**Kick-off: walking legs for the gait laboratory**

The robotics teaching laboratory needs a small biped for gait and balance trials: a pair of powered walking legs joined by a pelvis, with the control board on top. It has no torso, arms or covers. Students will load stored gaits, watch each joint and repair the machine themselves. We expect to build two a year.

What it must do:

- Have ten driven axes in all, and walk forward on a level laboratory floor.
- Take steps of at least 30 mm and lift each foot at least 15 mm. Balance sensing is not needed for this first series.
- Work in sessions of half an hour, indoors and dry.
- Survive a landing of 20 N on either foot, wherever on the sole it falls.

Limits:

- No more than 330 mm high and 200 mm wide when standing, so that it fits the existing measuring frame.
- No more than 1.1 kg without its tether.
- It runs from the laboratory's current-limited bench supply, 6 V and 15 A, through a tether. It carries no battery.

Safety and service:

- A stop button on the tether must cut power to the joints while the controller stays alive. Releasing the button must not start anything moving.
- Students must be able to change any failed actuator at the bench with hand tools.

Cost: aim for €1,000 a robot in bought parts and outside work, without our own labour. Tooling that only pays off over hundreds of pieces is out of the question.

The choice of actuators, structure, materials, processes and suppliers is open. Please come back with a layout, the loads at each joint, and a plain statement of which targets are met and which still need testing.

## Design

**Where the weight goes**

With no balance sensing, the robot has to keep its weight over one sole before it lifts the other foot. That sets the loads more than the walking speed does.

Ten axes make five a leg: hip roll, hip pitch, knee, ankle pitch and ankle roll. Hip yaw would allow turning, but the brief asks only for forward walking. The two roll axes are what carry the weight across and keep the soles flat.

I put the hip roll axes 84 mm apart and the links at 45, 65, 76 and 48 mm, with each leg splayed 2°. The ankles then stand 50 mm from the middle. For one-legged standing the pelvis sways 58 mm. From the link masses I estimate that the whole weight moves about 31 mm. The sole's inner edge is 20 mm from the middle, so the weight lies about 10 mm inside it. A foot 70 mm wide, set 5 mm outward of its ankle, gives that margin. A 60 mm foot would halve it.

At full sway the far hip is 66 mm to the side of its ankle. Without a crouch that leg would have to be √(66² + 234²) = 243 mm long, and it has 234. A 16 mm crouch brings it to 228 mm.

**Ten actuators for half the money**

If the actuators take half of the €1,000, each may cost €50. That rules out industrial gearmotors with output encoders, and I take standard hobby servos with metal gears. I give up reading the true joint angle, because each servo's potentiometer serves only its own electronics.

The hip roll decides the rating. On one leg its axis is 100 mm from the middle, 69 mm from the weight line. At 1.0 kg it holds 9.8 N × 69 mm, less the standing leg's own 3.6 N × 31 mm, which is about 0.57 N m. At the 1.1 kg limit it is 0.62 N m. I count a third of stall torque as lasting. A 1.2 N m servo gives 0.4 N m and fails here. A 2.0 N m servo in the same case gives 0.65 N m, so the two hip rolls get that one.

The other eight can be the smaller type. The standing knee, bent about 45°, sees 9.8 N × 27 mm = 0.26 N m. The ankle roll sees 9.8 N × 19 mm = 0.19 N m. With movement added I estimate no more than 0.35 N m at any of them. The fastest knee movement is 27° in 0.133 s, or about 200°/s, against the servo's 300°/s.

**One joint, ten times**

The simplest joint hangs the next link on the servo's horn alone. A 20 N landing on the foot's inner edge is then 52 mm from the ankle pitch horn and tips the servo's output with 1.0 N m. I don't want that on a nylon horn. So each servo is straddled by a U-shaped fork, with the horn on one cheek and a flanged 3 × 8 × 4 mm ball bearing on the other. The bearing runs on an M3 screw in a clinched nut.

Roll and pitch forks bolt together web to web, so their axes don't cross. Crossing axes would simplify the gait mathematics, but two servos can't share one place.

In the shank two servos stand end to end. Each flange reaches 37.5 mm from its shaft, so two need 75 mm, and the 76 mm shank leaves 1 mm between them. The hip roll servos lie flat in the pelvis with their bodies inward. Standing them up would raise the pelvis deck and board by 27 mm and use most of the height allowance.

**Sheet, and how thick**

At two robots a year I compare milling, printing and folded sheet. Milling U-shapes from solid spends the budget on chips. Printed nylon is about forty times less stiff than aluminium, so a 1.5 mm cheek would become about 5 mm and each leg 7 mm wider. Laser-cut, folded 5052-H32 needs no tooling and bends at an inside radius of one thickness. Folding scatters hole positions, so the bearing seats and hub holes are reamed in line afterwards, in a jig.

On an upright leg the hard case is 20 N on the sole's outer edge. It puts about 31 N on the hip pitch fork's bearing cheek, 23 mm from the web screws. That is about 710 N mm on 14.6 mm of net width. At 1.5 mm thick the stress is 130 MPa, against a yield of at least 160 MPa. At 1 mm it would be about 290 MPa, so forks and feet are 1.5 mm.

The flat shank plate is worse off, because between its two servos it works alone. The load is 60 mm from it, which gives 1.2 N m. Some 8.5 mm³ of section modulus is left between the countersunk holes, so a 2 mm plate sees 140 MPa. The thigh bracket and pelvis frame are also 2 mm.

A step lands at full sway, with that edge 106 mm outside the hip axis, not 48 mm. The same sums then give about 190 MPa in the shank plate and 220 MPa in the hip pitch fork, both past yield.

Two 2 mm dowels line up each pair of webs. Two separate jigs would not repeat the hole distance closely enough, so each pair is bolted together and reamed as one. The lower holes are then opened to 2.02 mm.

**Holding a plastic servo firmly**

Rubber grommets would add play at every joint. Instead, a flanged aluminium bush fills each 4.3 mm flange hole and stops the screw from crushing the plastic. In thigh and shank the flanges are carried by turned aluminium spacers, at the thigh's lower flange through a folded leg of the bracket. The spacers are tapped at both ends and stay on their plate when a servo is changed. In the pelvis, brass standoffs tie the front fingers to the rear wall, 28 mm behind them.

**Power, stop and leads**

All servos stalled draw 8 × 1.3 + 2 × 2.1 = 14.6 A, just inside the supply. At their lasting torque they draw 4.9 A, so the main fuse is 7 A slow, with a fast fuse for each servo. The stop button, a slide switch and a latch sit in series in the gate line of the MOSFETs that feed the servos. Opening either switch drops the latch, and only a separate start button sets it again. The logic has its own 5 V regulator ahead of those MOSFETs.

Leads run up the backs of the legs. A rubber band holds them on the shank, a clip on the thigh and a cable tie on the pelvis, so only the loops at the joints flex.

**Putting it together**

The servos are centred first, except the knees. A knee bends only from 0 to 90°, so its horn goes on the straight leg with the servo driven 45° off centre. Each leg is built from the foot up. A fork slides over its servo 1 mm toward the horn side, clearing the spline by 0.5 mm, then drops sideways onto it. At the hip pitch the horn is already on the servo, inside the cheek. The bearing slides in by hand on removable retaining compound. The legs are then hung on the pelvis, and the leads are plugged in and tied last.

To change a servo I take off the horn and the idler screw, slide out the bearing, shift the fork clear and remove the flange screws. At the hip pitch I only unscrew the horn from the fork. In the foot, servo and bracket first come off the plate together, because the lead passes through the bracket. The fork pairs stay bolted.

**Check against the brief**

- **Ten axes:** met, five a leg.
- **Step and lift:** the joints reach a 40 mm step and 18 mm lift, at about 46° of hip pitch, 67° of knee and 38° of ankle pitch, all inside their ranges. The walk itself, and loading gaits through the controller's USB socket, are to be tested.
- **Watching each joint:** by eye only. I must ask the laboratory whether that is enough; if not, the servos need a position output.
- **Height and width:** met, at about 293 of 330 mm over the highest lead and 180 of 200 mm over the feet.
- **Mass:** not shown. My estimate of 1.0 kg is close to the 1.1 kg limit, and thicker sheet will add to it; the scales must decide.
- **20 N landing:** missed on paper. For full sway the shank plate and hip pitch fork must be thicker or stiffened. The hip roll there sees 20 N × 106 mm = 2.1 N m, over its 2.0 N m stall, and needs a stronger servo or less sway. Gears and nylon horns must then be proved by dropping.
- **Half-hour sessions, indoors:** to be tested. The hip roll runs at 0.57 of 0.65 N m, so there is little room for added payload. Its motor's heat over a whole gait must be worked out first.
- **Supply:** met without a battery, at 4.9 of 15 A in lasting use; nominally 14.6 A with everything stalled.
- **Stop:** provided in the circuit, but the MOSFETs, latch, slide switch, start button, 5 V regulator and fuses aren't on the modelled board yet. They must be placed, then tested.
- **Actuator change with hand tools:** met, though every servo but the hip rolls also needs a new cable tie for its lead, and the hip pitch servo a new lead clip, which is stuck to its case.
- **Cost:** not costed; prices for bought parts and outside work must be added up. Hobby servos, untooled sheet, one foot plate for both feet and one joint design throughout serve it.

There are no brakes, so a stopped robot goes slack and, without a cord, someone must hold it, with hands among folding forks. The pelvis frame therefore has two eyes for a slack cord from an overhead rail: 4 mm holes, deburred on both sides, in an ear at each end of its top sheet. They lie 4.5 mm outside the board's ends, and the cord's two branches meet at least 300 mm above the board, so that they pass it. With 50 N on one eye, about five times the robot's weight, the ear sees 50 N × 5.5 mm on 5.3 mm³, or about 50 MPa. Before I release it to students, a stop in mid-step must show that the cord catches the robot. The brief names no such rail, so I must ask the laboratory for one.

Some weak spots stay open. A leg rolled inward alone meets the other at an estimated 13°, inside its 17° range, so the controller must roll both together and refuse anything else. Webs reamed as a pair must be replaced as a pair. And with no balance sensor, the robot will not notice that it is falling.

design.py (build123d, millimetres) builds the pieces and their assembly, and ends with product, the parts list, where each made piece names the folder of its shop programs. Part 1 of 2:

FILE: design.py
"""Ten-axis research biped: two legs of folded aluminium forks round standard hobby servos, on a pelvis with the control board.

The robot faces -y; its left leg is at +x. On a leg, "out" is the distance sideways from the leg's middle, away from the other leg.
Servo, horn, fork and idler of a joint share one frame: z along the shaft, from the bottom of the servo's case.
"""

import math
from collections import defaultdict
from typing import NamedTuple

from build123d import *


# ---- Skeleton
HIP_X = 42.0  # hip roll axis from the middle
HIP_LINK = 45.0  # hip roll to hip pitch
THIGH = 65.0  # hip pitch to knee
SHANK = 76.0  # knee to ankle pitch
ANKLE_LINK = 48.0  # ankle pitch to ankle roll
ANKLE_HEIGHT = 13.0  # ankle roll to the sole
SPLAY = 2.0  # degrees that each leg stands out from plumb
HIP_Z = ANKLE_HEIGHT + (HIP_LINK + THIGH + SHANK + ANKLE_LINK) * math.cos(math.radians(SPLAY))

# ---- Sheet: every bend has an inside radius of one thickness
THIN = 1.5  # forks and feet
THICK = 2.0  # pelvis frame, thigh bracket and shank plate
STRIP = 20.0  # width of forks, thigh and shank
CORNER = 1.0  # on cut corners that a hand meets
FINE_HOLE, CLEAR_HOLE = 2.2, 2.7  # for M2 and M2.5
M2, M25, M3 = 2.0, 2.5, 3.0  # threads, at their major diameter
TAP_DRILL = {M2: 1.6, M25: 2.05}
SUNK = {M2: (2.4, 4.5), M25: (3.0, 5.6)}  # hole and countersink for ISO 10642, flush under the forks and over the servos

# ---- Standard-size hobby servo; x runs from the shaft toward the motor
SERVO_NEAR, SERVO_FAR, SERVO_WIDTH = -9.75, 30.75, 20.0
SERVO_DECK, SERVO_BOSS, SERVO_TIP = 31.0, 32.5, 36.0
SERVO_SEAMS, SERVO_SLOPE = (4.5, 22.5), 20.0
BOSS_D = 13.0
FLANGE_Z, FLANGE_T, FLANGE_WIDTH, FLANGE_EDGE, FLANGE_CHAMFER = 24.7, 2.5, 19.0, 3.0, 3.0
FLANGE_NEAR, FLANGE_FAR, FLANGE_Y = -13.5, 34.5, 5.0  # the standard 48 x 10 pattern
FLANGE_HOLES = [(x, y) for x in (FLANGE_NEAR, FLANGE_FAR) for y in (-FLANGE_Y, FLANGE_Y)]
LUG_HOLE = 4.3  # the standard flange hole; the rubber grommets are left out, so that the servo sits rigid
BUSH_D, BUSH_LENGTH = LUG_HOLE - 0.1, FLANGE_T - 0.1  # a flanged bush in each hole centres the M2 screw and limits the squeeze
SEAT_D, BUSH_RIM = 6.0, 0.5  # rims and collars that bear on the flange round its holes
SHAFT_D, SHAFT_Z = 5.9, 26.5
SPLINE_D, SPLINE_ROOT, SPLINE_TEETH, SPLINE_THREAD = 5.8, 5.3, 25, 6.5  # the 25T servo spline, tapped M2.5
GROMMET_Z, GROMMET_OUT = 4.0, 1.2
SERVO_GAP = 0.3  # between the case's bottom and the plate behind it

# ---- Horns, as sold with the servos. Outside a cheek, two holes are opened up for M2 screws, and the cheek is tapped
HUB_D, HUB_HOLE, HUB_Z = 8.95, 9.0, 32.8
HORN_Z, HORN_T, HORN_FLOOR, HORN_WELL = 37.0, 2.5, 37.2, 5.2
HORN_TOP = HORN_Z + HORN_T
DISC_D, DISC_SCREWS = 27.0, (-10.5, 10.5)
ARM_ROOT, ARM_TIP, ARM_LENGTH, ARM_SCREWS = 5.25, 3.4, 15.0, (14.0, 8.0)
DOUBLE_ARM_SCREWS = (-13.0, 13.0)
TAPPING_D, TAPPING_PILOT, TAPPING_HOLE = 2.2, 1.7, 2.4  # inside a cheek, the horn takes two ST2.2 tapping screws

# ---- Idler opposite each horn: flanged bearing F693ZZ on an M3 screw
BEARING_BORE, BEARING_D, BEARING_WIDTH, BEARING_FLANGE_D, BEARING_FLANGE_T = 3.0, 8.0, 4.0, 9.5, 0.9
BEARING_SEAT, LEAD_IN = 8.02, 0.3  # reamed to 8 F7: the bearing slides in by hand, on removable retaining compound
PIVOT_D, PIVOT_LENGTH = 4.2, 3.0  # self-clinching M3 standoff in the plate, which bears on the inner ring alone
IDLER_STACK = PIVOT_LENGTH + BEARING_WIDTH - BEARING_FLANGE_T  # the plate's inner face to the cheek's outer face
PLATE_Z = -SERVO_GAP - THICK  # the plate's outer face
IDLER_Z = -SERVO_GAP - IDLER_STACK

# ---- Spacers under the servos' flanges
SPACER_D, STANDOFF_D = 4.0, 4.5  # in the legs, in the pelvis
COLLAR_T = 1.0  # where a spacer bears on the flange itself, it ends in a collar wider than the hole
STANDOFF_THREAD, STANDOFF_DRILLED = 6.5, 8.5  # all are tapped M2 at both ends
SERVO_SPACER = FLANGE_Z + SERVO_GAP
THIGH_SPACER = SERVO_SPACER - THICK
PELVIS_STANDOFF = 28.0


class Fork(NamedTuple):
    """A U of thin sheet in its joint's frame, with the web toward +x."""

    web: float  # axis to the web's outer face
    reach: float  # axis to the cheeks' ends
    back: float  # outer face of the idler cheek
    front: float  # outer face of the horn cheek
    width: float
    end_radius: float
    centre_hole: float  # in the horn cheek
    horn_screws: tuple
    web_holes: tuple  # (y, z)
    dowels: tuple  # (y, z)
    dowel_hole: float


CROSS = 5.5  # screws that join two forks web to web, from the leg's middle
KNEE_OUT, KNEE_SCREWS = 4.5, (-5.0, 5.0)  # out and y of the screws from thigh bracket to knee fork
DOWEL_D, DOWEL_LENGTH = 2.0, 4.0  # two ISO 2338 dowels clock each pair of webs
DOWEL_TIGHT, DOWEL_FREE = 1.98, 2.02  # pressed in the upper web, sliding in the lower
# Upper and lower web are bolted together and reamed tight as one; then the lower's holes are opened. A pair stays together, and is replaced as one
REAMED_PAIRS = [["Hip roll fork", "Hip pitch fork"], ["Thigh bracket", "Knee fork"], ["Ankle pitch fork", "Ankle roll fork"]]
HIP_ROLL_BACK = FLANGE_Z - THICK - PELVIS_STANDOFF - IDLER_STACK
# Height in the servo's frame at which the leg's middle lies
HIP_ROLL_MID = (HIP_ROLL_BACK + HORN_Z) / 2
HIP_PITCH_MID = (IDLER_Z + HORN_TOP + THIN) / 2
SHANK_MID = (IDLER_Z + HORN_Z) / 2
FOOT_MID = SHANK_MID + 1.5


def four_holes(mid):
    return (-CROSS, mid), (CROSS, mid), (0, mid - CROSS), (0, mid + CROSS)


def diagonal(mid, hand):
    return (CROSS, mid + hand * CROSS), (-CROSS, mid - hand * CROSS)


HIP_ROLL_FORK = Fork(23.5, 14.5, HIP_ROLL_BACK, HORN_Z, STRIP, CORNER, HUB_HOLE, DISC_SCREWS,
                     four_holes(HIP_ROLL_MID)[2:], diagonal(HIP_ROLL_MID, -1), DOWEL_TIGHT)
HIP_PITCH_FORK = Fork(HIP_LINK - HIP_ROLL_FORK.web, 16.5, IDLER_Z, HORN_TOP + THIN, STRIP, CORNER, 3.0, DOUBLE_ARM_SCREWS,
                      four_holes(HIP_PITCH_MID)[:2], diagonal(HIP_PITCH_MID, -1), DOWEL_FREE)
KNEE_FORK = Fork(21.0, 17.0, IDLER_Z, HORN_Z, STRIP, CORNER, HUB_HOLE, DISC_SCREWS,
                 tuple((y, SHANK_MID + KNEE_OUT) for y in KNEE_SCREWS), diagonal(SHANK_MID + KNEE_OUT, 1), DOWEL_FREE)
ANKLE_PITCH_FORK = Fork(26.5, STRIP / 2, IDLER_Z, HORN_Z, STRIP, STRIP / 2, HUB_HOLE, ARM_SCREWS,
                        four_holes(SHANK_MID), diagonal(SHANK_MID, 1), DOWEL_TIGHT)
ANKLE_ROLL_FORK = Fork(ANKLE_LINK - ANKLE_PITCH_FORK.web, 8.5, IDLER_Z, HORN_Z, 19.0, 8.5, HUB_HOLE, ARM_SCREWS,
                       four_holes(FOOT_MID), diagonal(FOOT_MID, 1), DOWEL_FREE)

# ---- Thigh bracket and shank plate
PLATE_HEAD, PLATE_RADIUS = 17.0, 4.0  # above the upper axis
THIGH_WEB = THIGH - KNEE_FORK.web  # hip pitch axis to the bracket's underside
THIGH_LIP = SERVO_FAR + 0.5  # hip pitch axis to the end of the short leg
THIGH_SCREWS, THIGH_DOWELS = [(y, HIP_PITCH_MID - KNEE_OUT) for y in KNEE_SCREWS], diagonal(HIP_PITCH_MID - KNEE_OUT, -1)
SHANK_TAIL = 19.0  # below the ankle pitch axis
BAND_CORD, BAND_TURNS = (1.0, 2.6), 2  # thickness and height as stretched
BAND_LEFT, BAND_RIGHT = 39.0, 47.5  # below the knee
CLIP_AT, CLIP_Z = 16.0, 2.0  # a flat cable clip on the back of the thigh's servo: below the hip pitch axis, and its closed end
CLIP_LENGTH, CLIP_WIDTH, CLIP_WALL, CLIP_GAP = 28.0, 8.0, 1.0, 1.2

# ---- Foot, from the ankle roll axis
FOOT_WIDTH, FOOT_OUT = 70.0, 5.0  # the plate's middle lies outside the axis
FOOT_FRONT, FOOT_REAR = -28.0, 35.0  # ends of the flat sole
TOE, TOE_ANGLE, HEEL, HEEL_ANGLE = 8.0, 55.0, 7.0, 20.0
POST_WIDTH, POST_TOP, POST_TOE = 6.0, 9.0, -20.5
POST_Y = FOOT_MID - FLANGE_Z - FLANGE_T  # its back, against the flange
POST_SCREW_Y = -17.0
STUD_LENGTH = 6.0  # self-clinching M2.5 studs, flush in the sole
FOOT_FLOOR = THIN - ANKLE_HEIGHT  # top of the plate
WALL_Y = FOOT_MID + SERVO_GAP + THIN  # back of the idler wall
WALL_IN, WALL_OUT, WALL_TOP = -12.7, 20.0, 9.5
WALL_FRONT, WALL_SKIRT = -2.0, 0.8  # the side wall ends behind the nuts, just clear of the plate
WALL_HEEL, WALL_SCREW_Y, WALL_SCREWS = 31.0, 27.0, (FOOT_OUT - 10.0, FOOT_OUT + 10.0)
WINDOW_Y, WINDOW_END, WINDOW_HEIGHT = 8.5, -8.0, 5.0  # lets the lead and its plug through the corner
FOOT_HOLES = [(hand * (x - FOOT_OUT), POST_SCREW_Y) for hand in (1, -1) for x in (FLANGE_NEAR, FLANGE_FAR)] + [(x - FOOT_OUT, WALL_SCREW_Y) for x in WALL_SCREWS]
SPARE_HOLES = [(-29.5, -2.5), (-25.0, POST_SCREW_Y)]  # from the plate's middle

# ---- Pelvis, from the middle between the hip roll axes
PELVIS_HALF, PELVIS_TOP, PELVIS_BOTTOM = 60.5, 13.5, -10.5
FINGER_Y = HIP_ROLL_MID - FLANGE_Z  # front of the fingers that carry the servos' flanges
REAR_Y = FINGER_Y + THICK + PELVIS_STANDOFF + THICK  # back of the rear wall
FINGERS = [(-PELVIS_HALF, -HIP_X + SERVO_NEAR - 0.5), (-HIP_X + SERVO_FAR + 0.5, HIP_X - SERVO_FAR - 0.5), (HIP_X - SERVO_NEAR + 0.5, PELVIS_HALF)]
TONGUE_Y, RELIEF = -19.0, 2.0  # the top runs on between the fingers, over the servos
RELIEF_END = FINGER_Y + 2 * THICK + RELIEF  # centre of each relief's round end
TONGUES = [(left[1] + RELIEF, right[0] - RELIEF) for left, right in zip(FINGERS, FINGERS[1:])]
PELVIS_HOLES = [(side * (HIP_X - x), z) for side in (1, -1) for x, z in FLANGE_HOLES]
PILLAR_D, PILLAR_HEIGHT = 5.0, 8.5
EYE_X, EYE_Y, EYE_HOLE, EYE_RADIUS = 66.0, 11.5, 4.0, 4.0  # in an ear at each end of the top, outside the board, for a slack cord from an overhead rail
TIE_X = {1: 15.0, -1: 0.0}  # a cable tie on the rear wall for the left and the right leg's leads
TIE_HOLE, TIE_PITCH, TIE_STRAP = 3.0, 7.0, (1.0, 2.5)
PILLARS = [(side * x, y) for side in (-1, 1) for x, y in ((43.0, -14.5), (47.0, 11.0))]
SOCKET_AT, SOCKET_SIZE, SOCKET_PITCH = (-14.0, 14.0), (13.0, 16.0, 7.4), 3.0  # tether socket
SOCKET_EARS, SOCKET_EAR_T = [(-10.0, -5.0), (10.0, -5.0)], 2.0
CATCH_SIZE, CATCH_BACK = (3.0, 3.0, 1.4), 4.5  # on the socket's top, for the latch of a Micro-Fit 3.0 plug; its back from the mouth

# ---- Control board, in the pelvis's x and y
BOARD_HALF, BOARD_FRONT, BOARD_REAR, BOARD_T, BOARD_CORNER = 61.5, -30.0, 21.0, 1.6, 2.0
BOARD_Z = PELVIS_TOP + PILLAR_HEIGHT
NOTCH_WIDTH, NOTCH_DEPTH = 14.0, 8.0  # over the tether socket, for the plug's latch and the finger that frees it
PIN_PITCH, PIN_D, PIN_HOLE, PIN_LENGTH = 2.54, 0.7, 1.0, 2.8
BLOCK_PITCH, BLOCK_FRONT, BLOCK_BACK, BLOCK_HEIGHT, BLOCK_MOUTH_Z, BLOCK_HOLE = 3.5, -3.7, 2.8, 7.5, 2.6, 1.2
SUPPLY_BLOCK = (11.5, -25.5)
SIGNAL_BLOCKS = [(-44.5, -25.5), (43.5, -25.5), (-54.0, -21.5)]  # stop loop, serial link, spare input
HEADER_SIZE, HEADER_FLOOR, HEADER_STEP = (9.8, 4.4, 8.5), 2.0, 4.6
PLUG_SIZE, PLUG_KEY = (7.8, 2.6, 12.5), (1.2, 0.5)
HEADERS = {side: [(side * 32.5, (row - 1) * HEADER_STEP) for row in range(5)] for side in (1, -1)}  # front to rear
CAN_D, CAN_HEIGHT, CAN_PITCH, CAN_HOLE = 5.0, 7.0, 2.0, 0.8
CANS = [(-30.5, -25.5), (-23.0, -25.5), (0.2, -19.5), (28.0, -25.5), (54.0, -12.0)]
TRIMMER_SIZE, TRIMMER_PINS, TRIMMER_HOLE = (6.7, 6.7, 4.5), [(0, -PIN_PITCH), (PIN_PITCH, 0), (0, PIN_PITCH)], 0.8
TRIMMER_SCREW = (-2.1, 3.2)  # y and z of the 3266P's adjusting screw; it faces the board's end, where a driver reaches it
TRIMMERS = [(55.0, 0.0), (55.0, 9.0)]
MODULE_AT, MODULE_SIZE, MODULE_STAND = (12.0, 0.0), (17.8, 43.2, 1.6), 2.5
MODULE_PINS = [(x * 3 * PIN_PITCH, (row - 7) * PIN_PITCH) for x in (-1, 1) for row in range(15)]

BOTTOM = (Align.CENTER, Align.CENTER, Align.MIN)
TOP = (Align.CENTER, Align.CENTER, Align.MAX)


def row(count, pitch):
    return [((k - (count - 1) / 2) * pitch, 0) for k in range(count)]


def patch(x0, x1, y0, y1, radius=0.0):
    """A rectangle by its edges."""
    with BuildSketch(mode=Mode.PRIVATE) as sketch:
        with Locations(((x0 + x1) / 2, (y0 + y1) / 2)):
            Rectangle(abs(x1 - x0), abs(y1 - y0))
        if radius:
            fillet(sketch.vertices(), radius)
    return sketch.sketch


def bent(path, thickness):
    """The section of a sheet whose middle runs along path, with square-cut ends and an inside radius of one thickness."""
    points = [Vector(*p) for p in path]
    ways = [(b - a).normalized() for a, b in zip(points, points[1:])]
    lefts = [Vector(-w.Y, w.X) * (thickness / 2) for w in ways]
    mitres = [lefts[0], *((a + b) / (1 + v.dot(w)) for a, b, v, w in zip(lefts, lefts[1:], ways, ways[1:])), lefts[-1]]
    with BuildSketch(mode=Mode.PRIVATE) as section:
        with BuildLine():
            Polyline(*(p - m for p, m in zip(points, mitres)), *[p + m for p, m in zip(points, mitres)][::-1], close=True)
        make_face()
        for point, mitre, before, after in zip(points[1:], mitres[1:], ways, ways[1:]):
            inward = mitre if before.cross(after).Z > 0 else -mitre
            fillet(section.vertices().sort_by_distance(point - inward)[0], 2 * thickness)
            fillet(section.vertices().sort_by_distance(point + inward)[0], thickness)
    return section.sketch


def tongue(start, end, width, radius):
    """The outline of a strip along x, square at start and with rounded corners at end."""
    way = math.copysign(1, end - start)
    with BuildSketch(mode=Mode.PRIVATE) as outline:
        if radius == width / 2:
            add(patch(start, end - way * radius, -radius, radius))
            with Locations((end - way * radius, 0)):
                Circle(radius)
        else:
            add(patch(start, end, -width / 2, width / 2))
            fillet(outline.vertices().group_by(Axis.X)[-1 if way > 0 else 0], radius)
    return outline.sketch


def holes(plane, places, diameter, depth):
    """Holes in the part that is being built, from a plane along its normal."""
    with BuildSketch(plane, mode=Mode.PRIVATE) as circles:
        with Locations(*places):
            Circle(diameter / 2)
    extrude(circles.sketch, amount=depth, dir=plane.z_dir, mode=Mode.SUBTRACT)


def sunk_holes(frames, size):
    """Countersunk holes through thick sheet in the part that is being built, each under a frame on its face."""
    with Locations(*frames):
        CounterSinkHole(*(d / 2 for d in SUNK[size]), depth=THICK, counter_sink_angle=90)


def dowel_holes(web, places, diameter, thickness):
    """Reamed holes with a lead-in through a web of the part that is being built, whose outer face is at x = web."""
    with Locations(*[Pos(web, y, z) * Rot(Y=90) for y, z in places]):
        CounterSinkHole(diameter / 2, diameter / 2 + LEAD_IN, depth=thickness, counter_sink_angle=90)


def round_corners(*points):
    """Rounds the cut corners through these points on the part that is being built."""
    fillet([edges().sort_by_distance(point)[0] for point in points], CORNER)


def across(y):
    """The plane at y with the piece's x and z; its normal points to -y."""
    return Plane.XZ.offset(-y)


# ---- Forks


def fork(size):
    half = THIN / 2
    with BuildPart() as part:
        path = [(-size.reach, size.back + half), (size.web - half, size.back + half), (size.web - half, size.front - half), (-size.reach, size.front - half)]
        extrude(Plane.XZ * bent(path, THIN), amount=size.width / 2, both=True)
        extrude(Plane.XY.offset(size.back) * tongue(size.web, -size.reach, size.width, size.end_radius), amount=size.front - size.back, dir=(0, 0, 1), mode=Mode.INTERSECT)
        # Horn cheek
        holes(Plane.XY.offset(size.front), [(0, 0)], size.centre_hole, -THIN)
        holes(Plane.XY.offset(size.front), [(x, 0) for x in size.horn_screws], M2 if size.centre_hole == HUB_HOLE else TAPPING_HOLE, -THIN)
        # Bearing seat, with its lead-in
        holes(Plane.XY.offset(size.back), [(0, 0)], BEARING_SEAT, THIN)
        with Locations((0, 0, size.back)):
            Cone(BEARING_SEAT / 2 + LEAD_IN, BEARING_SEAT / 2, LEAD_IN, align=BOTTOM, mode=Mode.SUBTRACT)
        if size.centre_hole == HUB_HOLE:
            with Locations((0, 0, size.front)):
                Cone(HUB_HOLE / 2, HUB_HOLE / 2 + LEAD_IN, LEAD_IN, align=TOP, mode=Mode.SUBTRACT)
        holes(Plane.YZ.offset(size.web), size.web_holes, CLEAR_HOLE, -THIN)
        dowel_holes(size.web, size.dowels, size.dowel_hole, THIN)
    return part.part


def make_hip_roll_fork():
    return fork(HIP_ROLL_FORK)


def make_hip_pitch_fork():
    return fork(HIP_PITCH_FORK)


def make_knee_fork():
    return fork(KNEE_FORK)


def make_ankle_pitch_fork():
    return fork(ANKLE_PITCH_FORK)


def make_ankle_roll_fork():
    return fork(ANKLE_ROLL_FORK)


# ---- Thigh and shank, each in the frame of its upper servo


def make_thigh_bracket():
    """A J: the long leg lies behind the servo, the web on the knee fork, the short leg under the servo's lower flange."""
    half = THICK / 2
    with BuildPart() as part:
        path = [(-PLATE_HEAD, PLATE_Z + half), (THIGH_WEB - half, PLATE_Z + half), (THIGH_WEB - half, FLANGE_Z - half), (THIGH_LIP, FLANGE_Z - half)]
        extrude(Plane.XZ * bent(path, THICK), amount=STRIP / 2, both=True)
        extrude(Plane.XY.offset(PLATE_Z) * tongue(THIGH_WEB, -PLATE_HEAD, STRIP, PLATE_RADIUS), amount=FLANGE_Z - PLATE_Z, dir=(0, 0, 1), mode=Mode.INTERSECT)
        sunk_holes([Pos(x, y, PLATE_Z) * Rot(X=180) for x, y in FLANGE_HOLES], M2)
        holes(Plane.XY.offset(PLATE_Z), [(0, 0)], PIVOT_D, THICK)
        holes(Plane.XY.offset(FLANGE_Z), FLANGE_HOLES[2:], FINE_HOLE, -THICK)
        holes(Plane.YZ.offset(THIGH_WEB), THIGH_SCREWS, CLEAR_HOLE, -THICK)
        dowel_holes(THIGH_WEB, THIGH_DOWELS, DOWEL_TIGHT, THICK)
    return part.part


SHANK_HOLES = FLANGE_HOLES + [(SHANK - x, y) for x, y in FLANGE_HOLES]
SHANK_IDLERS = [(0, 0), (SHANK, 0)]


def make_shank_plate():
    """Carries the knee and ankle pitch servos, end to end."""
    with BuildPart() as part:
        extrude(Plane.XY.offset(PLATE_Z) * patch(-PLATE_HEAD, SHANK + SHANK_TAIL, -STRIP / 2, STRIP / 2, PLATE_RADIUS), amount=THICK)
        sunk_holes([Pos(x, y, PLATE_Z) * Rot(X=180) for x, y in SHANK_HOLES], M2)
        holes(Plane.XY.offset(PLATE_Z), SHANK_IDLERS, PIVOT_D, THICK)
    return part.part


def sleeve(outside, bore, length):
    with BuildPart() as part:
        Cylinder(outside / 2, length, align=BOTTOM)
        Cylinder(bore / 2, length, align=BOTTOM, mode=Mode.SUBTRACT)
    return part.part


def standoff(diameter, length, collar=False):
    """A rod tapped M2 at both ends, each with a lead-in."""
    core, point = TAP_DRILL[M2] / 2, 0.5
    with BuildPart() as part:
        Cylinder(diameter / 2, length, align=BOTTOM)
        if collar:
            with Locations((0, 0, length)):
                Cylinder(SEAT_D / 2, COLLAR_T, align=TOP)
        with BuildSketch(Plane.XZ):
            hole = Polygon((0, 0), (M2 / 2 + LEAD_IN, 0), (M2 / 2, LEAD_IN), (M2 / 2, STANDOFF_THREAD), (core, STANDOFF_THREAD), (core, STANDOFF_DRILLED), (0, STANDOFF_DRILLED + point), align=None)
            mirror(hole, about=Plane.XZ.offset(-length / 2))
        revolve(axis=Axis.Z, mode=Mode.SUBTRACT)
    return part.part


def make_servo_spacer():
    return standoff(SPACER_D, SERVO_SPACER, collar=True)


def make_thigh_spacer():
    return standoff(SPACER_D, THIGH_SPACER)


def make_pelvis_standoff():
    return standoff(STANDOFF_D, PELVIS_STANDOFF)


def make_lug_bush():
    """Its rim lies on z = 0, and its barrel points down into the flange."""
    with BuildPart() as part:
        Cylinder(SEAT_D / 2, BUSH_RIM, align=BOTTOM)
        Cylinder(BUSH_D / 2, BUSH_LENGTH, align=TOP)
        chamfer(part.edges().group_by(Axis.Z)[0], LEAD_IN)
        Hole(FINE_HOLE / 2)
    return part.part


def make_board_pillar():
    """Tapped M2.5 right through."""
    with BuildPart() as part:
        add(sleeve(PILLAR_D, M25, PILLAR_HEIGHT))
        chamfer(part.edges().filter_by(GeomType.CIRCLE).group_by(SortBy.RADIUS)[0], LEAD_IN)
    return part.part


# ---- Foot


def make_foot_plate():
    """Toe and heel are turned up. It is drilled for either hand, so both feet share it. The sole lies at z = 0."""
    half = THIN / 2
    toe, heel = math.radians(TOE_ANGLE), math.radians(HEEL_ANGLE)
    with BuildPart() as part:
        path = [(FOOT_FRONT - TOE * math.cos(toe), half + TOE * math.sin(toe)), (FOOT_FRONT, half), (FOOT_REAR, half), (FOOT_REAR + HEEL * math.cos(heel), half + HEEL * math.sin(heel))]
        extrude(Plane.YZ * bent(path, THIN), amount=FOOT_WIDTH / 2, both=True)
        round_corners(*[(side * FOOT_WIDTH / 2, *end) for side in (1, -1) for end in (path[0], path[-1])])
        holes(Plane.XY, FOOT_HOLES, M25, THIN)
        holes(Plane.XY, SPARE_HOLES, FINE_HOLE, THIN)
    return part.part


def make_foot_post():
    """An angle in front of a servo flange; z = 0 is the height of the ankle roll axis."""
    half = THIN / 2
    with BuildPart() as part:
        path = [(POST_Y - half, POST_TOP), (POST_Y - half, FOOT_FLOOR + half), (POST_TOE, FOOT_FLOOR + half)]
        extrude(Plane.YZ * bent(path, THIN), amount=POST_WIDTH / 2, both=True)
        round_corners(*[(side * POST_WIDTH / 2, *end) for side in (1, -1) for end in (path[0], path[-1])])
        holes(across(POST_Y), [(0, -FLANGE_Y), (0, FLANGE_Y)], FINE_HOLE, THIN)
        holes(Plane.XY.offset(FOOT_FLOOR), [(0, POST_SCREW_Y)], CLEAR_HOLE, THIN)
    return part.part


WALL_KNEE = FOOT_FLOOR + 2 * THIN + 1.0  # underside of the corner, above the bend of the foot flange


def make_left_foot_bracket():
    """The idler wall behind the ankle roll servo, with a foot flange and a side wall that stiffens it."""
    half, corner = THIN / 2, WALL_IN + 2 * THIN
    with BuildPart() as part:
        plan = [(WALL_OUT, WALL_Y - half), (WALL_IN + half, WALL_Y - half), (WALL_IN + half, WALL_FRONT)]
        extrude(Plane.XY.offset(WALL_KNEE) * bent(plan, THIN), amount=WALL_TOP - WALL_KNEE, dir=(0, 0, 1))
        flange = [(WALL_Y - half, WALL_KNEE), (WALL_Y - half, FOOT_FLOOR + half), (WALL_HEEL, FOOT_FLOOR + half)]
        extrude(Plane.YZ.offset(WALL_OUT) * bent(flange, THIN), amount=WALL_OUT - corner - CORNER, dir=(-1, 0, 0))
        skirt = patch(WALL_FRONT, WALL_Y - 2 * THIN - CORNER, FOOT_FLOOR + WALL_SKIRT, WALL_KNEE)
        extrude(Plane.YZ.offset(WALL_IN) * skirt, amount=THIN)
        round_corners((*plan[0], WALL_TOP), (*plan[-1], WALL_TOP), (WALL_OUT, *flange[-1]), (corner + CORNER, *flange[-1]))
        extrude(patch(WALL_IN, WINDOW_END, WINDOW_Y, WALL_Y), amount=WINDOW_HEIGHT / 2, both=True, mode=Mode.SUBTRACT)
        holes(across(WALL_Y), [(0, 0)], PIVOT_D, THIN)
        holes(Plane.XY.offset(FOOT_FLOOR), [(x, WALL_SCREW_Y) for x in WALL_SCREWS], CLEAR_HOLE, THIN)
    return part.part


def make_right_foot_bracket():
    with BuildPart() as part:
        add(make_left_foot_bracket())
        mirror(about=Plane.YZ, mode=Mode.REPLACE)
    return part.part


# ---- Pelvis

PELVIS_TAPS = [(SOCKET_AT[0] + x, SOCKET_AT[1] + y) for x, y in SOCKET_EARS]
TIE_HOLES = [(middle + x, z) for middle in TIE_X.values() for x, z in row(2, TIE_PITCH)]


def make_pelvis_frame():
    """A channel, open below: three fingers in front carry the servos' flanges, the rear wall their standoffs and the idlers."""
    half = THICK / 2
    top, under = PELVIS_TOP - half, Plane.XY.offset(PELVIS_TOP - THICK)
    with BuildPart() as part:
        extrude(Plane.YZ * bent([(RELIEF_END, top), (REAR_Y - half, top), (REAR_Y - half, PELVIS_BOTTOM)], THICK), amount=PELVIS_HALF, both=True)
        finger = bent([(RELIEF_END, top), (FINGER_Y + half, top), (FINGER_Y + half, PELVIS_BOTTOM)], THICK)
        for left, right in FINGERS:
            extrude(Plane.YZ.offset(left) * finger, amount=right - left, dir=(1, 0, 0))
        for left, right in TONGUES:
            extrude(Pos((left + right) / 2, 0, PELVIS_TOP - THICK) * Rot(Z=90) * tongue(RELIEF_END, TONGUE_Y, right - left, CORNER), amount=THICK, dir=(0, 0, 1))
            holes(under, [(left - RELIEF / 2, RELIEF_END), (right + RELIEF / 2, RELIEF_END)], RELIEF, THICK)
        fillet(part.edges().filter_by(Axis.Y).group_by(Axis.Z)[0], CORNER)
        for side in (1, -1):
            ear = tongue(side * PELVIS_HALF, side * (EYE_X + EYE_RADIUS), 2 * EYE_RADIUS, EYE_RADIUS)
            extrude(Pos(0, EYE_Y, PELVIS_TOP - THICK) * ear, amount=THICK, dir=(0, 0, 1))
        holes(under, [(-EYE_X, EYE_Y), (EYE_X, EYE_Y)], EYE_HOLE, THICK)
        sunk_holes([Pos(x, y, PELVIS_TOP - THICK) * Rot(X=180) for x, y in PILLARS], M25)
        holes(under, PELVIS_TAPS, M2, THICK)
        holes(across(FINGER_Y), PELVIS_HOLES, FINE_HOLE, -THICK)
        sunk_holes([Pos(x, REAR_Y, z) * Rot(X=-90) for x, z in PELVIS_HOLES], M2)
        holes(across(REAR_Y), TIE_HOLES, TIE_HOLE, THICK)
        holes(across(REAR_Y), [(-HIP_X, 0), (HIP_X, 0)], PIVOT_D, THICK)
    return part.part


def around(centres, pins):
    return [(x + dx, y + dy) for x, y in centres for dx, dy in pins]


def board_outline():
    with BuildSketch(mode=Mode.PRIVATE) as outline:
        add(patch(-BOARD_HALF, BOARD_HALF, BOARD_FRONT, BOARD_REAR, BOARD_CORNER))
        with Locations((SOCKET_AT[0], BOARD_REAR)):
            RectangleRounded(NOTCH_WIDTH, 2 * NOTCH_DEPTH, CORNER, mode=Mode.SUBTRACT)
    return outline.sketch


def make_control_board():
    with BuildPart() as part:
        extrude(board_outline(), amount=BOARD_T)
        holes(Plane.XY, PILLARS, CLEAR_HOLE, BOARD_T)
        holes(Plane.XY, around([SUPPLY_BLOCK], row(4, BLOCK_PITCH)) + around(SIGNAL_BLOCKS, row(2, BLOCK_PITCH)), BLOCK_HOLE, BOARD_T)
        holes(Plane.XY, around(HEADERS[1] + HEADERS[-1], row(3, PIN_PITCH)) + around([MODULE_AT], MODULE_PINS), PIN_HOLE, BOARD_T)
        holes(Plane.XY, around(CANS, row(2, CAN_PITCH)), CAN_HOLE, BOARD_T)
        holes(Plane.XY, around(TRIMMERS, TRIMMER_PINS), TRIMMER_HOLE, BOARD_T)
    return part.part


# ---- Bought: servo and horns


def make_servo_case():
    half = SERVO_WIDTH / 2
    with BuildPart() as part:
        extrude(patch(SERVO_NEAR, SERVO_FAR, -half, half, 1.2), amount=SERVO_DECK)
        # The gear cover slopes down over the motor
        with BuildSketch(Plane.XZ):
            Polygon((SERVO_FAR, FLANGE_Z + FLANGE_T + 0.5), (SERVO_FAR, SERVO_DECK), (SERVO_SLOPE, SERVO_DECK), align=None)
        extrude(amount=half, both=True, mode=Mode.SUBTRACT)
        # Seams between the three sections of the case
        for z in SERVO_SEAMS:
            with BuildSketch(Plane.XY.offset(z)):
                add(patch(SERVO_NEAR - 1, SERVO_FAR + 1, -half - 1, half + 1))
                add(patch(SERVO_NEAR + 0.3, SERVO_FAR - 0.3, -half + 0.3, half - 0.3, 0.9), mode=Mode.SUBTRACT)
            extrude(amount=0.2, both=True, mode=Mode.SUBTRACT)
        with BuildSketch(Plane.XY.offset(FLANGE_Z)) as flange:
            add(patch(FLANGE_NEAR - FLANGE_EDGE, FLANGE_FAR + FLANGE_EDGE, -FLANGE_WIDTH / 2, FLANGE_WIDTH / 2))
            chamfer(flange.vertices(), FLANGE_CHAMFER)
        extrude(amount=FLANGE_T)
        holes(Plane.XY.offset(FLANGE_Z), FLANGE_HOLES, LUG_HOLE, FLANGE_T)
        # Output boss, and the raised panel over the middle gears that carries the label
        with Locations((0, 0, SERVO_DECK)):
            Cylinder(BOSS_D / 2, SERVO_BOSS - SERVO_DECK, align=BOTTOM)
        extrude(Plane.XY.offset(SERVO_DECK) * patch(BOSS_D / 2 + 2, SERVO_SLOPE - 1, -8, 8, 1), amount=0.6)
        holes(Plane.XY.offset(SHAFT_Z), [(0, 0)], SHAFT_D + 0.1, SERVO_BOSS - SHAFT_Z)
        # Lead grommet, and the heads of the four case screws in their wells
        extrude(Plane.YZ.offset(SERVO_NEAR + 0.5) * patch(-2.0, 2.0, GROMMET_Z - 2.5, GROMMET_Z + 2.5, 0.8), amount=-0.5 - GROMMET_OUT)
        with BuildSketch():
            with Locations(*[(x, y) for x in (SERVO_NEAR + 2.7, SERVO_FAR - 2.7) for y in (2.7 - half, half - 2.7)]):
                Circle(1.9)
                Circle(1.6, mode=Mode.SUBTRACT)
                Rectangle(1.8, 0.4)
                Rectangle(0.4, 1.8)
        extrude(amount=0.8, mode=Mode.SUBTRACT)
    return part.part


def spline():
    step = 180 / SPLINE_TEETH
    with BuildSketch(mode=Mode.PRIVATE) as teeth:
        Polygon(*[Vector((SPLINE_ROOT if k % 2 else SPLINE_D) / 2, 0).rotate(Axis.Z, k * step) for k in range(2 * SPLINE_TEETH)], align=None)
    return teeth.sketch


def make_servo_output():
    with BuildPart() as part:
        with Locations((0, 0, SHAFT_Z)):
            Cylinder(SHAFT_D / 2, SERVO_BOSS - SHAFT_Z, align=BOTTOM)
        extrude(Plane.XY.offset(SERVO_BOSS) * spline(), amount=SERVO_TIP - SERVO_BOSS)
        holes(Plane.XY.offset(SERVO_TIP), [(0, 0)], M25, -SPLINE_THREAD)
    return part.part


def horn(outline):
    """A plate on a splined hub, with a well for the centre screw."""
    with BuildPart() as part:
        extrude(Plane.XY.offset(HORN_Z) * outline, amount=HORN_T, dir=(0, 0, 1))
        with Locations((0, 0, HUB_Z)):
            Cylinder(HUB_D / 2, HORN_Z - HUB_Z, align=BOTTOM)
        chamfer(part.edges().group_by(Axis.Z)[0], LEAD_IN)
        extrude(Plane.XY.offset(HUB_Z) * spline(), amount=SERVO_TIP - HUB_Z, mode=Mode.SUBTRACT)
        holes(Plane.XY.offset(SERVO_TIP), [(0, 0)], CLEAR_HOLE, HORN_FLOOR - SERVO_TIP)
        holes(Plane.XY.offset(HORN_FLOOR), [(0, 0)], HORN_WELL, HORN_TOP - HORN_FLOOR)
    return part.part


def make_disc_horn():
    with BuildSketch() as outline:
        Circle(DISC_D / 2)
        with Locations(*[(x, 0) for x in DISC_SCREWS]):
            Circle(FINE_HOLE / 2, mode=Mode.SUBTRACT)
        # The spare holes and slots that it is sold with
        with PolarLocations(9.0, 2, start_angle=45):
            SlotOverall(5.4, 2.4, mode=Mode.SUBTRACT)
        for angle in (90, 135):
            with PolarLocations(10.5, 2, start_angle=angle):
                Circle(1.0, mode=Mode.SUBTRACT)
        for angle in (0, 90, 135):
            with PolarLocations(6.8, 2, start_angle=angle):
                Circle(0.6, mode=Mode.SUBTRACT)
    return horn(outline.sketch)


def arms(tips, screws, bore):
    """The outline of tapered arms along x."""
    with BuildSketch(mode=Mode.PRIVATE) as outline:
        Circle(ARM_ROOT)
        for tip in tips:
            lean = math.degrees(math.acos((ARM_ROOT - ARM_TIP) / tip))
            sides = [(Vector(1, 0).rotate(Axis.Z, way * lean)) for way in (-1, 1)]
            corners = [sides[0] * ARM_ROOT, Vector(tip, 0) + sides[0] * ARM_TIP, Vector(tip, 0) + sides[1] * ARM_TIP, sides[1] * ARM_ROOT]
            Polygon(*(corners if tip > 0 else corners[::-1]), align=None)
            with Locations((tip, 0)):
                Circle(ARM_TIP)
        with Locations(*[(x, 0) for x in screws]):
            Circle(bore / 2, mode=Mode.SUBTRACT)
    return outline.sketch


def make_arm_horn():
    return horn(arms([ARM_LENGTH], ARM_SCREWS, FINE_HOLE))


def make_double_arm_horn():
    return horn(arms(DOUBLE_ARM_SCREWS, DOUBLE_ARM_SCREWS, TAPPING_PILOT))


# ---- Bought: idler; z = 0 is the face of the bearing's flange. Balls and shields are drawn as one with the outer ring


def make_bearing_inner_ring():
    return sleeve(4.3, BEARING_BORE, BEARING_WIDTH)


def make_bearing_outer_ring():
    with BuildPart() as part:
        Cylinder(BEARING_D / 2, BEARING_WIDTH, align=BOTTOM)
        Cylinder(BEARING_FLANGE_D / 2, BEARING_FLANGE_T, align=BOTTOM)
        holes(Plane.XY, [(0, 0)], 4.36, BEARING_WIDTH)
        # The shields lie below the faces
        holes(Plane.XY, [(0, 0)], 7.2, 0.3)
        holes(Plane.XY.offset(BEARING_WIDTH), [(0, 0)], 7.2, -0.3)
    return part.part


def make_pivot_nut():
    return sleeve(PIVOT_D, M3, PIVOT_LENGTH)


# ---- Bought: screws and nuts

PAN_HEADS = {M2: (4.0, 1.6), M25: (5.0, 2.1), M3: (5.5, 2.0)}  # ISO 7045, and JIS B 1188 for M3: diameter, height
NUTS = {M2: (4.0, 1.6), M25: (5.0, 2.0)}  # ISO 4032: across flats, height
IDLER_SCREW, FLAT_WASHER, SPRING_WASHER = 8.0, (6.0, 0.5), (5.5, 0.7)  # SEMS M3x8 and its captive washers: diameter, thickness
IDLER_WASHERS = FLAT_WASHER[1] + SPRING_WASHER[1]


def make_pan_screw(d, length):
    head, height = PAN_HEADS[d]
    with BuildPart() as part:
        Cylinder(head / 2, height, align=BOTTOM)
        fillet(part.edges().group_by(Axis.Z)[-1], height / 2)
        Cylinder(d / 2, length, align=TOP)
        chamfer(part.edges().group_by(Axis.Z)[0], d / 8)
        with BuildSketch(Plane.XY.offset(height)):
            Rectangle(d, d / 4)
            Rectangle(d / 4, d)
        extrude(amount=-0.6 * height, mode=Mode.SUBTRACT)
    return part.part


def make_idler_screw():
    """Its origin is under the flat washer, which bears on the inner ring alone. The captive washers are drawn as one with it"""
    with BuildPart() as part:
        Cylinder(FLAT_WASHER[0] / 2, FLAT_WASHER[1], align=BOTTOM)
        Cylinder(SPRING_WASHER[0] / 2, IDLER_WASHERS, align=BOTTOM)
        with Locations((0, 0, IDLER_WASHERS)):
            add(make_pan_screw(M3, IDLER_SCREW))
    return part.part


def make_tapping_screw(length):
    """ISO 7049 ST2.2"""
    head, height, point = 4.2, 1.8, 1.8
    with BuildPart() as part:
        Cylinder(head / 2, height, align=BOTTOM)
        fillet(part.edges().group_by(Axis.Z)[-1], height / 2)
        Cylinder(TAPPING_D / 2, length - point, align=TOP)
        with Locations((0, 0, -length)):
            Cone(0.2, TAPPING_D / 2, point, align=BOTTOM)
        with BuildSketch(Plane.XY.offset(height)):
            Rectangle(2.0, 0.5)
            Rectangle(0.5, 2.0)
        extrude(amount=-1.0, mode=Mode.SUBTRACT)
    return part.part


def make_button_screw(length):
    """ISO 7380 M2.5"""
    with BuildPart() as part:
        Cylinder(2.35, 1.4, align=BOTTOM)
        fillet(part.edges().group_by(Axis.Z)[-1], 1.2)
        Cylinder(M25 / 2, length, align=TOP)
        with BuildSketch(Plane.XY.offset(1.4)):
            RegularPolygon(0.75, 6, major_radius=False)
        extrude(amount=-1.0, mode=Mode.SUBTRACT)
    return part.part


def make_sunk_screw(d, length):
    """ISO 10642"""
    head = SUNK[d][1]
    with BuildPart() as part:
        Cone(d / 2, head / 2, (head - d) / 2, align=TOP)
        Cylinder(d / 2, length, align=TOP)
        with BuildSketch():
            RegularPolygon(0.3 * d, 6, major_radius=False)
        extrude(amount=-1.0, mode=Mode.SUBTRACT)
    return part.part


def make_sole_stud():
    with BuildPart() as part:
        Cylinder(M25 / 2, STUD_LENGTH, align=BOTTOM)
        chamfer(part.edges().group_by(Axis.Z)[-1], LEAD_IN)
    return part.part


def make_nut(d):
    flats, height = NUTS[d]
    with BuildPart() as part:
        with BuildSketch():
            RegularPolygon(flats / 2, 6, major_radius=False)
            Circle(d / 2, mode=Mode.SUBTRACT)
        extrude(amount=height)
    return part.part


def make_dowel():
    with BuildPart() as part:
        Cylinder(DOWEL_D / 2, DOWEL_LENGTH, align=BOTTOM)
        chamfer(part.edges().filter_by(GeomType.CIRCLE), 0.2)
    return part.part


# ---- Bought: parts on the board, each standing on z = 0


def pins(places, length=PIN_LENGTH):
    """Solder pins under the part that is being built."""
    with Locations(*places):
        Cylinder(PIN_D / 2, length, align=TOP)


def make_terminal_block(poles):
    places = row(poles, BLOCK_PITCH)
    with BuildPart() as part:
        with BuildSketch(Plane.YZ):
            shoulder = BLOCK_HEIGHT - 2.5
            Polygon((BLOCK_FRONT, 0), (BLOCK_BACK, 0), (BLOCK_BACK, shoulder), (2.0, BLOCK_HEIGHT), (-2.4, BLOCK_HEIGHT), (BLOCK_FRONT, shoulder), align=None)
        extrude(amount=poles * BLOCK_PITCH / 2, both=True)
        with BuildSketch(across(BLOCK_FRONT)):
            with Locations(*[(x, BLOCK_MOUTH_Z) for x, _ in places]):
                Rectangle(2.5, 2.8)
        extrude(amount=-4.5, mode=Mode.SUBTRACT)
        # Slotted clamp screws in their wells
        holes(Plane.XY.offset(BLOCK_HEIGHT), places, 2.7, -1.0)
        with Locations(*[(x, 0, BLOCK_HEIGHT - 1.0) for x, _ in places]):
            Box(0.5, 2.4, 0.6, align=TOP, mode=Mode.SUBTRACT)
        pins(places)
    return part.part


def plug_section(play):
    (width, depth, _), (key_width, key_depth) = PLUG_SIZE, PLUG_KEY
    with BuildSketch(mode=Mode.PRIVATE) as section:
        Rectangle(width + play, depth + play)
        with Locations((PIN_PITCH, depth / 2)):
            Rectangle(key_width + play, 2 * key_depth + play)
    return section.sketch


PLUG_GRIP = 5.5  # length of pin in the plug


def make_servo_header():
    with BuildPart() as part:
        Box(*HEADER_SIZE, align=BOTTOM)
        extrude(Plane.XY.offset(HEADER_FLOOR) * plug_section(0.1), amount=HEADER_SIZE[2], mode=Mode.SUBTRACT)
        with Locations((0, 0, HEADER_FLOOR + PLUG_GRIP)):
            pins(row(3, PIN_PITCH), HEADER_FLOOR + PLUG_GRIP + PIN_LENGTH)
    return part.part


def make_servo_plug():
    with BuildPart() as part:
        extrude(plug_section(0), amount=PLUG_SIZE[2])
        holes(Plane.XY, row(3, PIN_PITCH), PIN_D, PLUG_GRIP + 0.5)
        holes(Plane.XY.offset(PLUG_SIZE[2]), row(3, PIN_PITCH), 1.6, -2.0)
    return part.part


def make_capacitor():
    with BuildPart() as part:
        Cylinder(CAN_D / 2, CAN_HEIGHT, align=BOTTOM)
        fillet(part.edges().group_by(Axis.Z)[-1], 0.6)
        pins(row(2, CAN_PITCH))
    return part.part


def make_trimmer():
    with BuildPart() as part:
        Box(*TRIMMER_SIZE, align=BOTTOM)
        with BuildSketch(Plane.YZ.offset(TRIMMER_SIZE[0] / 2)):
            with Locations(TRIMMER_SCREW):
                Circle(0.9)
        extrude(amount=1.5)
        pins(TRIMMER_PINS)
    return part.part


def make_controller_module():
    """Stands on its two pin strips; the USB socket is at +y."""
    top = MODULE_STAND + MODULE_SIZE[2]
    with BuildPart() as part:
        with Locations((0, 0, MODULE_STAND)):
            Box(*MODULE_SIZE, align=BOTTOM)
        with Locations(*row(2, 6 * PIN_PITCH)):
            Box(PIN_PITCH, 15 * PIN_PITCH, MODULE_STAND, align=BOTTOM)
        with Locations((0, MODULE_SIZE[1] / 2 - 3.0, top)):
            Box(7.7, 9.0, 3.9, align=BOTTOM)
        with Locations((0, MODULE_SIZE[1] / 2, top + 0.4)):
            Box(6.9, 8.0, 3.1, align=BOTTOM, mode=Mode.SUBTRACT)
        with Locations((0, 2.0, top)):
            Box(7.0, 7.0, 1.0, rotation=(0, 0, 45), align=BOTTOM)
        pins(MODULE_PINS)
    return part.part


SOCKET_POLES = [(x, SOCKET_SIZE[2] / 2 + z) for z in (-SOCKET_PITCH / 2, SOCKET_PITCH / 2) for x, _ in row(4, SOCKET_PITCH)]


def make_tether_socket():
    """The wires enter at -y, the tether's keyed plug at +y."""
    width, depth, height = SOCKET_SIZE
    with BuildPart() as part:
        Box(*SOCKET_SIZE, align=BOTTOM)
        with BuildSketch():
            with Locations((0, SOCKET_EARS[0][1])):
                SlotCenterToCenter(2 * SOCKET_EARS[1][0], 6.0)
        extrude(amount=SOCKET_EAR_T)
        # The catch, with its ramp toward the mouth
        with BuildSketch(Plane.YZ):
            with Locations((depth / 2 - CATCH_BACK, height)):
                Polygon((0, 0), (CATCH_SIZE[1], 0), (0.6, CATCH_SIZE[2]), (0, CATCH_SIZE[2]), align=None)
        extrude(amount=CATCH_SIZE[0] / 2, both=True)
        holes(Plane.XY, SOCKET_EARS, FINE_HOLE, SOCKET_EAR_T)
        holes(across(-depth / 2), SOCKET_POLES, 2.3, -3.0)
        with BuildSketch(across(depth / 2)) as mouths:
            with Locations(*SOCKET_POLES):
                Rectangle(2.5, 2.5)
            chamfer(mouths.vertices().group_by(Axis.X)[0], 0.6)
        extrude(amount=8.0, mode=Mode.SUBTRACT)
    return part.part


def make_band(inner, outer):
    """A rubber band wound twice round the shank and the leads behind it, between two heights of the servo's frame."""
    thickness, height = BAND_CORD
    half = SERVO_WIDTH / 2
    leads = [(half + 2 * WIRE, SHANK_MID + out) for out in (LANES["knee"] + U_TURN + 2 * WIRE, LANES["ankle roll"] - 2 * WIRE)]
    with BuildPart() as part:
        with BuildSketch(Plane.YZ):
            hugged = Polygon((-half, inner), (half, inner), leads[1], leads[0], (half, outer), (-half, outer), align=None)
            offset(amount=thickness)
            add(hugged, mode=Mode.SUBTRACT)
        extrude(amount=BAND_TURNS * height / 2, both=True)
        # The crease between the turns
        with BuildSketch(Plane.YZ):
            offset(hugged, amount=2 * thickness)
            offset(hugged, amount=thickness / 2, mode=Mode.SUBTRACT)
        extrude(amount=0.2, both=True, mode=Mode.SUBTRACT)
    return part.part


def make_cable_tie():
    """Drawn tight and trimmed: through two holes of the rear wall, whose outer face is y = 0, and round four leads."""
    thickness, width = TIE_STRAP
    inside, half, depth = (TIE_PITCH - thickness) / 2, 1.5 * WIRE_PITCH, 4 * WIRE_PITCH
    with BuildPart() as part:
        with BuildSketch():
            hugged = Polygon((-inside, -THICK), (inside, -THICK), (inside, 0), (half, depth), (-half, depth), (-inside, 0), align=None)
            offset(amount=thickness)
            add(hugged, mode=Mode.SUBTRACT)
        extrude(amount=width / 2, both=True)
        extrude(patch(-2.2, 2.2, depth, depth + 3.6, 0.5), amount=2.3, both=True)
    return part.part


def make_lead_clip():
    """Its adhesive back lies on y = 0, and its closed end at z = 0; the leads slide in flat from the open end."""
    with BuildPart() as part:
        with BuildSketch(Plane.YZ):
            add(patch(0, 2 * CLIP_WALL + CLIP_GAP, 0, CLIP_LENGTH, 0.4))
            add(patch(CLIP_WALL, CLIP_WALL + CLIP_GAP, CLIP_WALL, CLIP_LENGTH), mode=Mode.SUBTRACT)
            with Locations((CLIP_WALL + CLIP_GAP, CLIP_LENGTH - CLIP_WALL)):
                Circle(0.5)  # the bead that keeps them in
        extrude(amount=CLIP_WIDTH / 2, both=True)
    return part.part


WIRE, WIRE_PITCH = 1.1, 1.15  # each of a servo lead's three wires
LANES = {"ankle roll": -9.5, "ankle pitch": -5.5, "knee": -1.5, "hip pitch": 2.5}  # out, on the back of the leg
U_TURN = 10.0  # across the bend in which a lead doubles back; its inner wire keeps a radius of three diameters

# ---- Where each copy lies, on which link, and the order in which they go together
# Every metal thread gets medium-strength thread locker, and every screw or stud passes its hex nut by two pitches or more

SIDES = {1: "left", -1: "right"}
places, bodies = defaultdict(list), defaultdict(list, pelvis=[])
joins, joints, drives, cables = [], [], [], []
PELVIS = Pos(0, 0, HIP_Z)


def link_frames(side):
    """Each link's frame, on its upper axis."""
    hip = PELVIS * Pos(side * HIP_X, 0, 0) * Rot(Y=-side * SPLAY)
    thigh = hip * Pos(0, 0, -HIP_LINK)
    shank = thigh * Pos(0, 0, -THIGH)
    ankle = shank * Pos(0, 0, -SHANK)
    foot = ankle * Pos(0, 0, -ANKLE_LINK) * Rot(Y=side * SPLAY)
    return {"hip": hip, "thigh": thigh, "shank": shank, "ankle": ankle, "foot": foot}


def shaft_frame(link, mid, shaft, toward):
    """A joint's frame on the axis through a link's origin, which lies at the height mid in it."""
    return link * Location(Plane(origin=Vector(shaft) * -mid, x_dir=toward, z_dir=shaft))


def way(frame, *vector):
    """A direction or move in a frame, as the product sees it."""
    return [round(v, 6) for v in (frame * Pos(*vector)).position - frame.position]


def spot(frame, *point):
    return [round(v, 4) for v in (frame * Pos(*point)).position]


def fit(piece, body, place):
    places[piece].append(place)
    name = f"{piece}-{len(places[piece])}"
    bodies[body].append(name)
    return name


def put(names, frame=None, *moves):
    """A step of the assembly; the moves lead from its place outward."""
    step = {"put": [names] if isinstance(names, str) else list(names)}
    return step | ({"path": [way(frame, *move) for move in moves]} if moves else {})


def group(name, steps):
    return {"group": name, "steps": steps}


def screws(piece, body, frame, spots, length):
    """Screws whose heads bear on the frame's plane."""
    return put([fit(piece, body, frame * Pos(x, y)) for x, y in spots], frame, (0, 0, length + 2))


def nuts(piece, body, frame, spots, grip, *moves):
    """Nuts that bear on a face this far under the frame's plane."""
    return put([fit(piece, body, frame * Pos(x, y, -grip) * Rot(X=180)) for x, y in spots], frame, *moves)


def bolts(body, frame, spots, grip, piece="Web screw"):
    """M2.5 screws and nuts through two webs."""
    return [screws(piece, body, frame, spots, 8), nuts("Frame nut", body, frame, spots, grip, (0, 0, -6))]


def dowels(body, frame, inner, spots, holder):
    """Two dowels, pressed into a bare web from outside until they are flush with its inner face at x = inner."""
    names = [fit("Dowel", body, frame * Pos(inner, y, z) * Rot(Y=90)) for y, z in spots]
    joins.extend([name, holder, "press"] for name in names)
    return put(names, frame, (6, 0, 0))

def bushes(body, face):
    """The four bushes of a servo's flange, with their rims on the frame's plane."""
    return put([fit("Lug bush", body, face * Pos(x, y)) for x, y in FLANGE_HOLES], face, (0, 0, 10))


def flange_screws(body, frame):
    face = frame * Pos(0, 0, FLANGE_Z + FLANGE_T)
    return [bushes(body, face), screws("Servo screw", body, face * Pos(0, 0, BUSH_RIM), FLANGE_HOLES, 8)]


def servo(body, frame, driven, fork_frame, kind="Servo"):
    return [fit(f"{kind} case", body, frame), fit(f"{kind} output", driven, fork_frame)]


def mount(body, frame, unit, far_spacer="Servo spacer"):
    """A servo on four tapped spacers, which stay on the plate behind it when it is changed."""
    spacers = [fit(far_spacer if x == FLANGE_FAR else "Servo spacer", body, frame * Pos(x, y, -SERVO_GAP)) for x, y in FLANGE_HOLES]
    steps = [put(spacer, frame, (0, math.copysign(12, y), 0)) for spacer, (_, y) in zip(spacers, FLANGE_HOLES)]
    return [
        *steps,
        screws("Standoff screw", body, frame * Pos(0, 0, PLATE_Z) * Rot(X=180), FLANGE_HOLES, 6),
        put(unit, frame, (0, 0, 30)),
        *flange_screws(body, frame),
    ]


def mount_in_pelvis(frame, unit):
    """A hip roll servo on the fingers, tied to the rear wall by four standoffs."""
    wall = frame * Pos(0, 0, FLANGE_Z - THICK - PELVIS_STANDOFF)
    standoffs = [fit("Pelvis standoff", "pelvis", place) for place in sorted((wall * Pos(x, y) for x, y in FLANGE_HOLES), key=lambda p: -p.position.Z)]
    return [
        *(put(standoff, PELVIS, (0, 0, -20)) for standoff in standoffs),
        screws("Standoff screw", "pelvis", wall * Pos(0, 0, -THICK) * Rot(X=180), FLANGE_HOLES, 6),
        put(unit, PELVIS, (0, -10, 0), (0, 0, -25)),
        *flange_screws("pelvis", frame),
    ]


def pivot(holder, frame, size, plate, *moves):
    """The idler's nut, clinched into the plate from the servo's side; further moves lead out of a channel."""
    head = frame * Pos(0, 0, size.back + IDLER_STACK) * Rot(X=180)
    nut = fit("Pivot nut", holder, head)
    joins.append([nut, plate, "press"])  # clinched: the sheet flows into a groove under its head
    return put(nut, head, (0, 0, -8), *moves)


def idler(holder, driven, frame, size, fork_copy):
    face = frame * Pos(0, 0, size.back - BEARING_FLANGE_T)
    rings = [fit("Bearing inner ring", holder, face), fit("Bearing outer ring", driven, face)]
    joins.append([rings[1], fork_copy, "glue"])
    return [put(rings, face, (0, 0, -8)), screws("Idler screw", holder, face * Rot(X=180), [(0, 0)], 7)]


def horn_on(piece, driven, frame):
    return [put(fit(piece, driven, frame), frame, (0, 0, 10)), screws("Centre screw", driven, frame * Pos(0, 0, HORN_FLOOR), [(0, 0)], 6)]


def outer_horn(piece, driven, frame, size):
    """A horn outside the cheek, with its hub through it and two screws into it."""
    return [*horn_on(piece, driven, frame), screws("Horn screw", driven, frame * Pos(0, 0, HORN_TOP), [(x, 0) for x in size.horn_screws], 5)]


# Two servos in the one standard case, at 6 V: each gives a third of its stall torque for good, and turns 60 degrees in 0.2 s
# In walking the hip roll holds up to 0.57 N m, or 0.64 with 150 g on the pelvis, and no other joint over 0.35
SERVO_RATING = {"rated": 0.4, "peak": 1.2, "speed": 300}
HIP_SERVO_RATING = {"rated": 0.65, "peak": 2.0, "speed": 300}
SERVO_AMPS, HIP_SERVO_AMPS = 1.3, 2.1  # at stall


def axis(name, holder, driven, link, direction, limits, unit, rating=SERVO_RATING):
    joints.append({"name": name, "type": "hinge", "on": holder, "moves": driven, "at": spot(link, 0, 0, 0), "axis": way(link, *direction), "range": limits})
    drives.append({"joint": name, "by": unit, **rating})


SHIFT = 1.0  # a fork slides over its servo this far toward the horn, 0.5 clear of the spline and 0.6 of the pivot nut, then drops over the spline
UP, DOWN, FORWARD = (0, 0, 1), (0, 0, -1), (0, -1, 0)
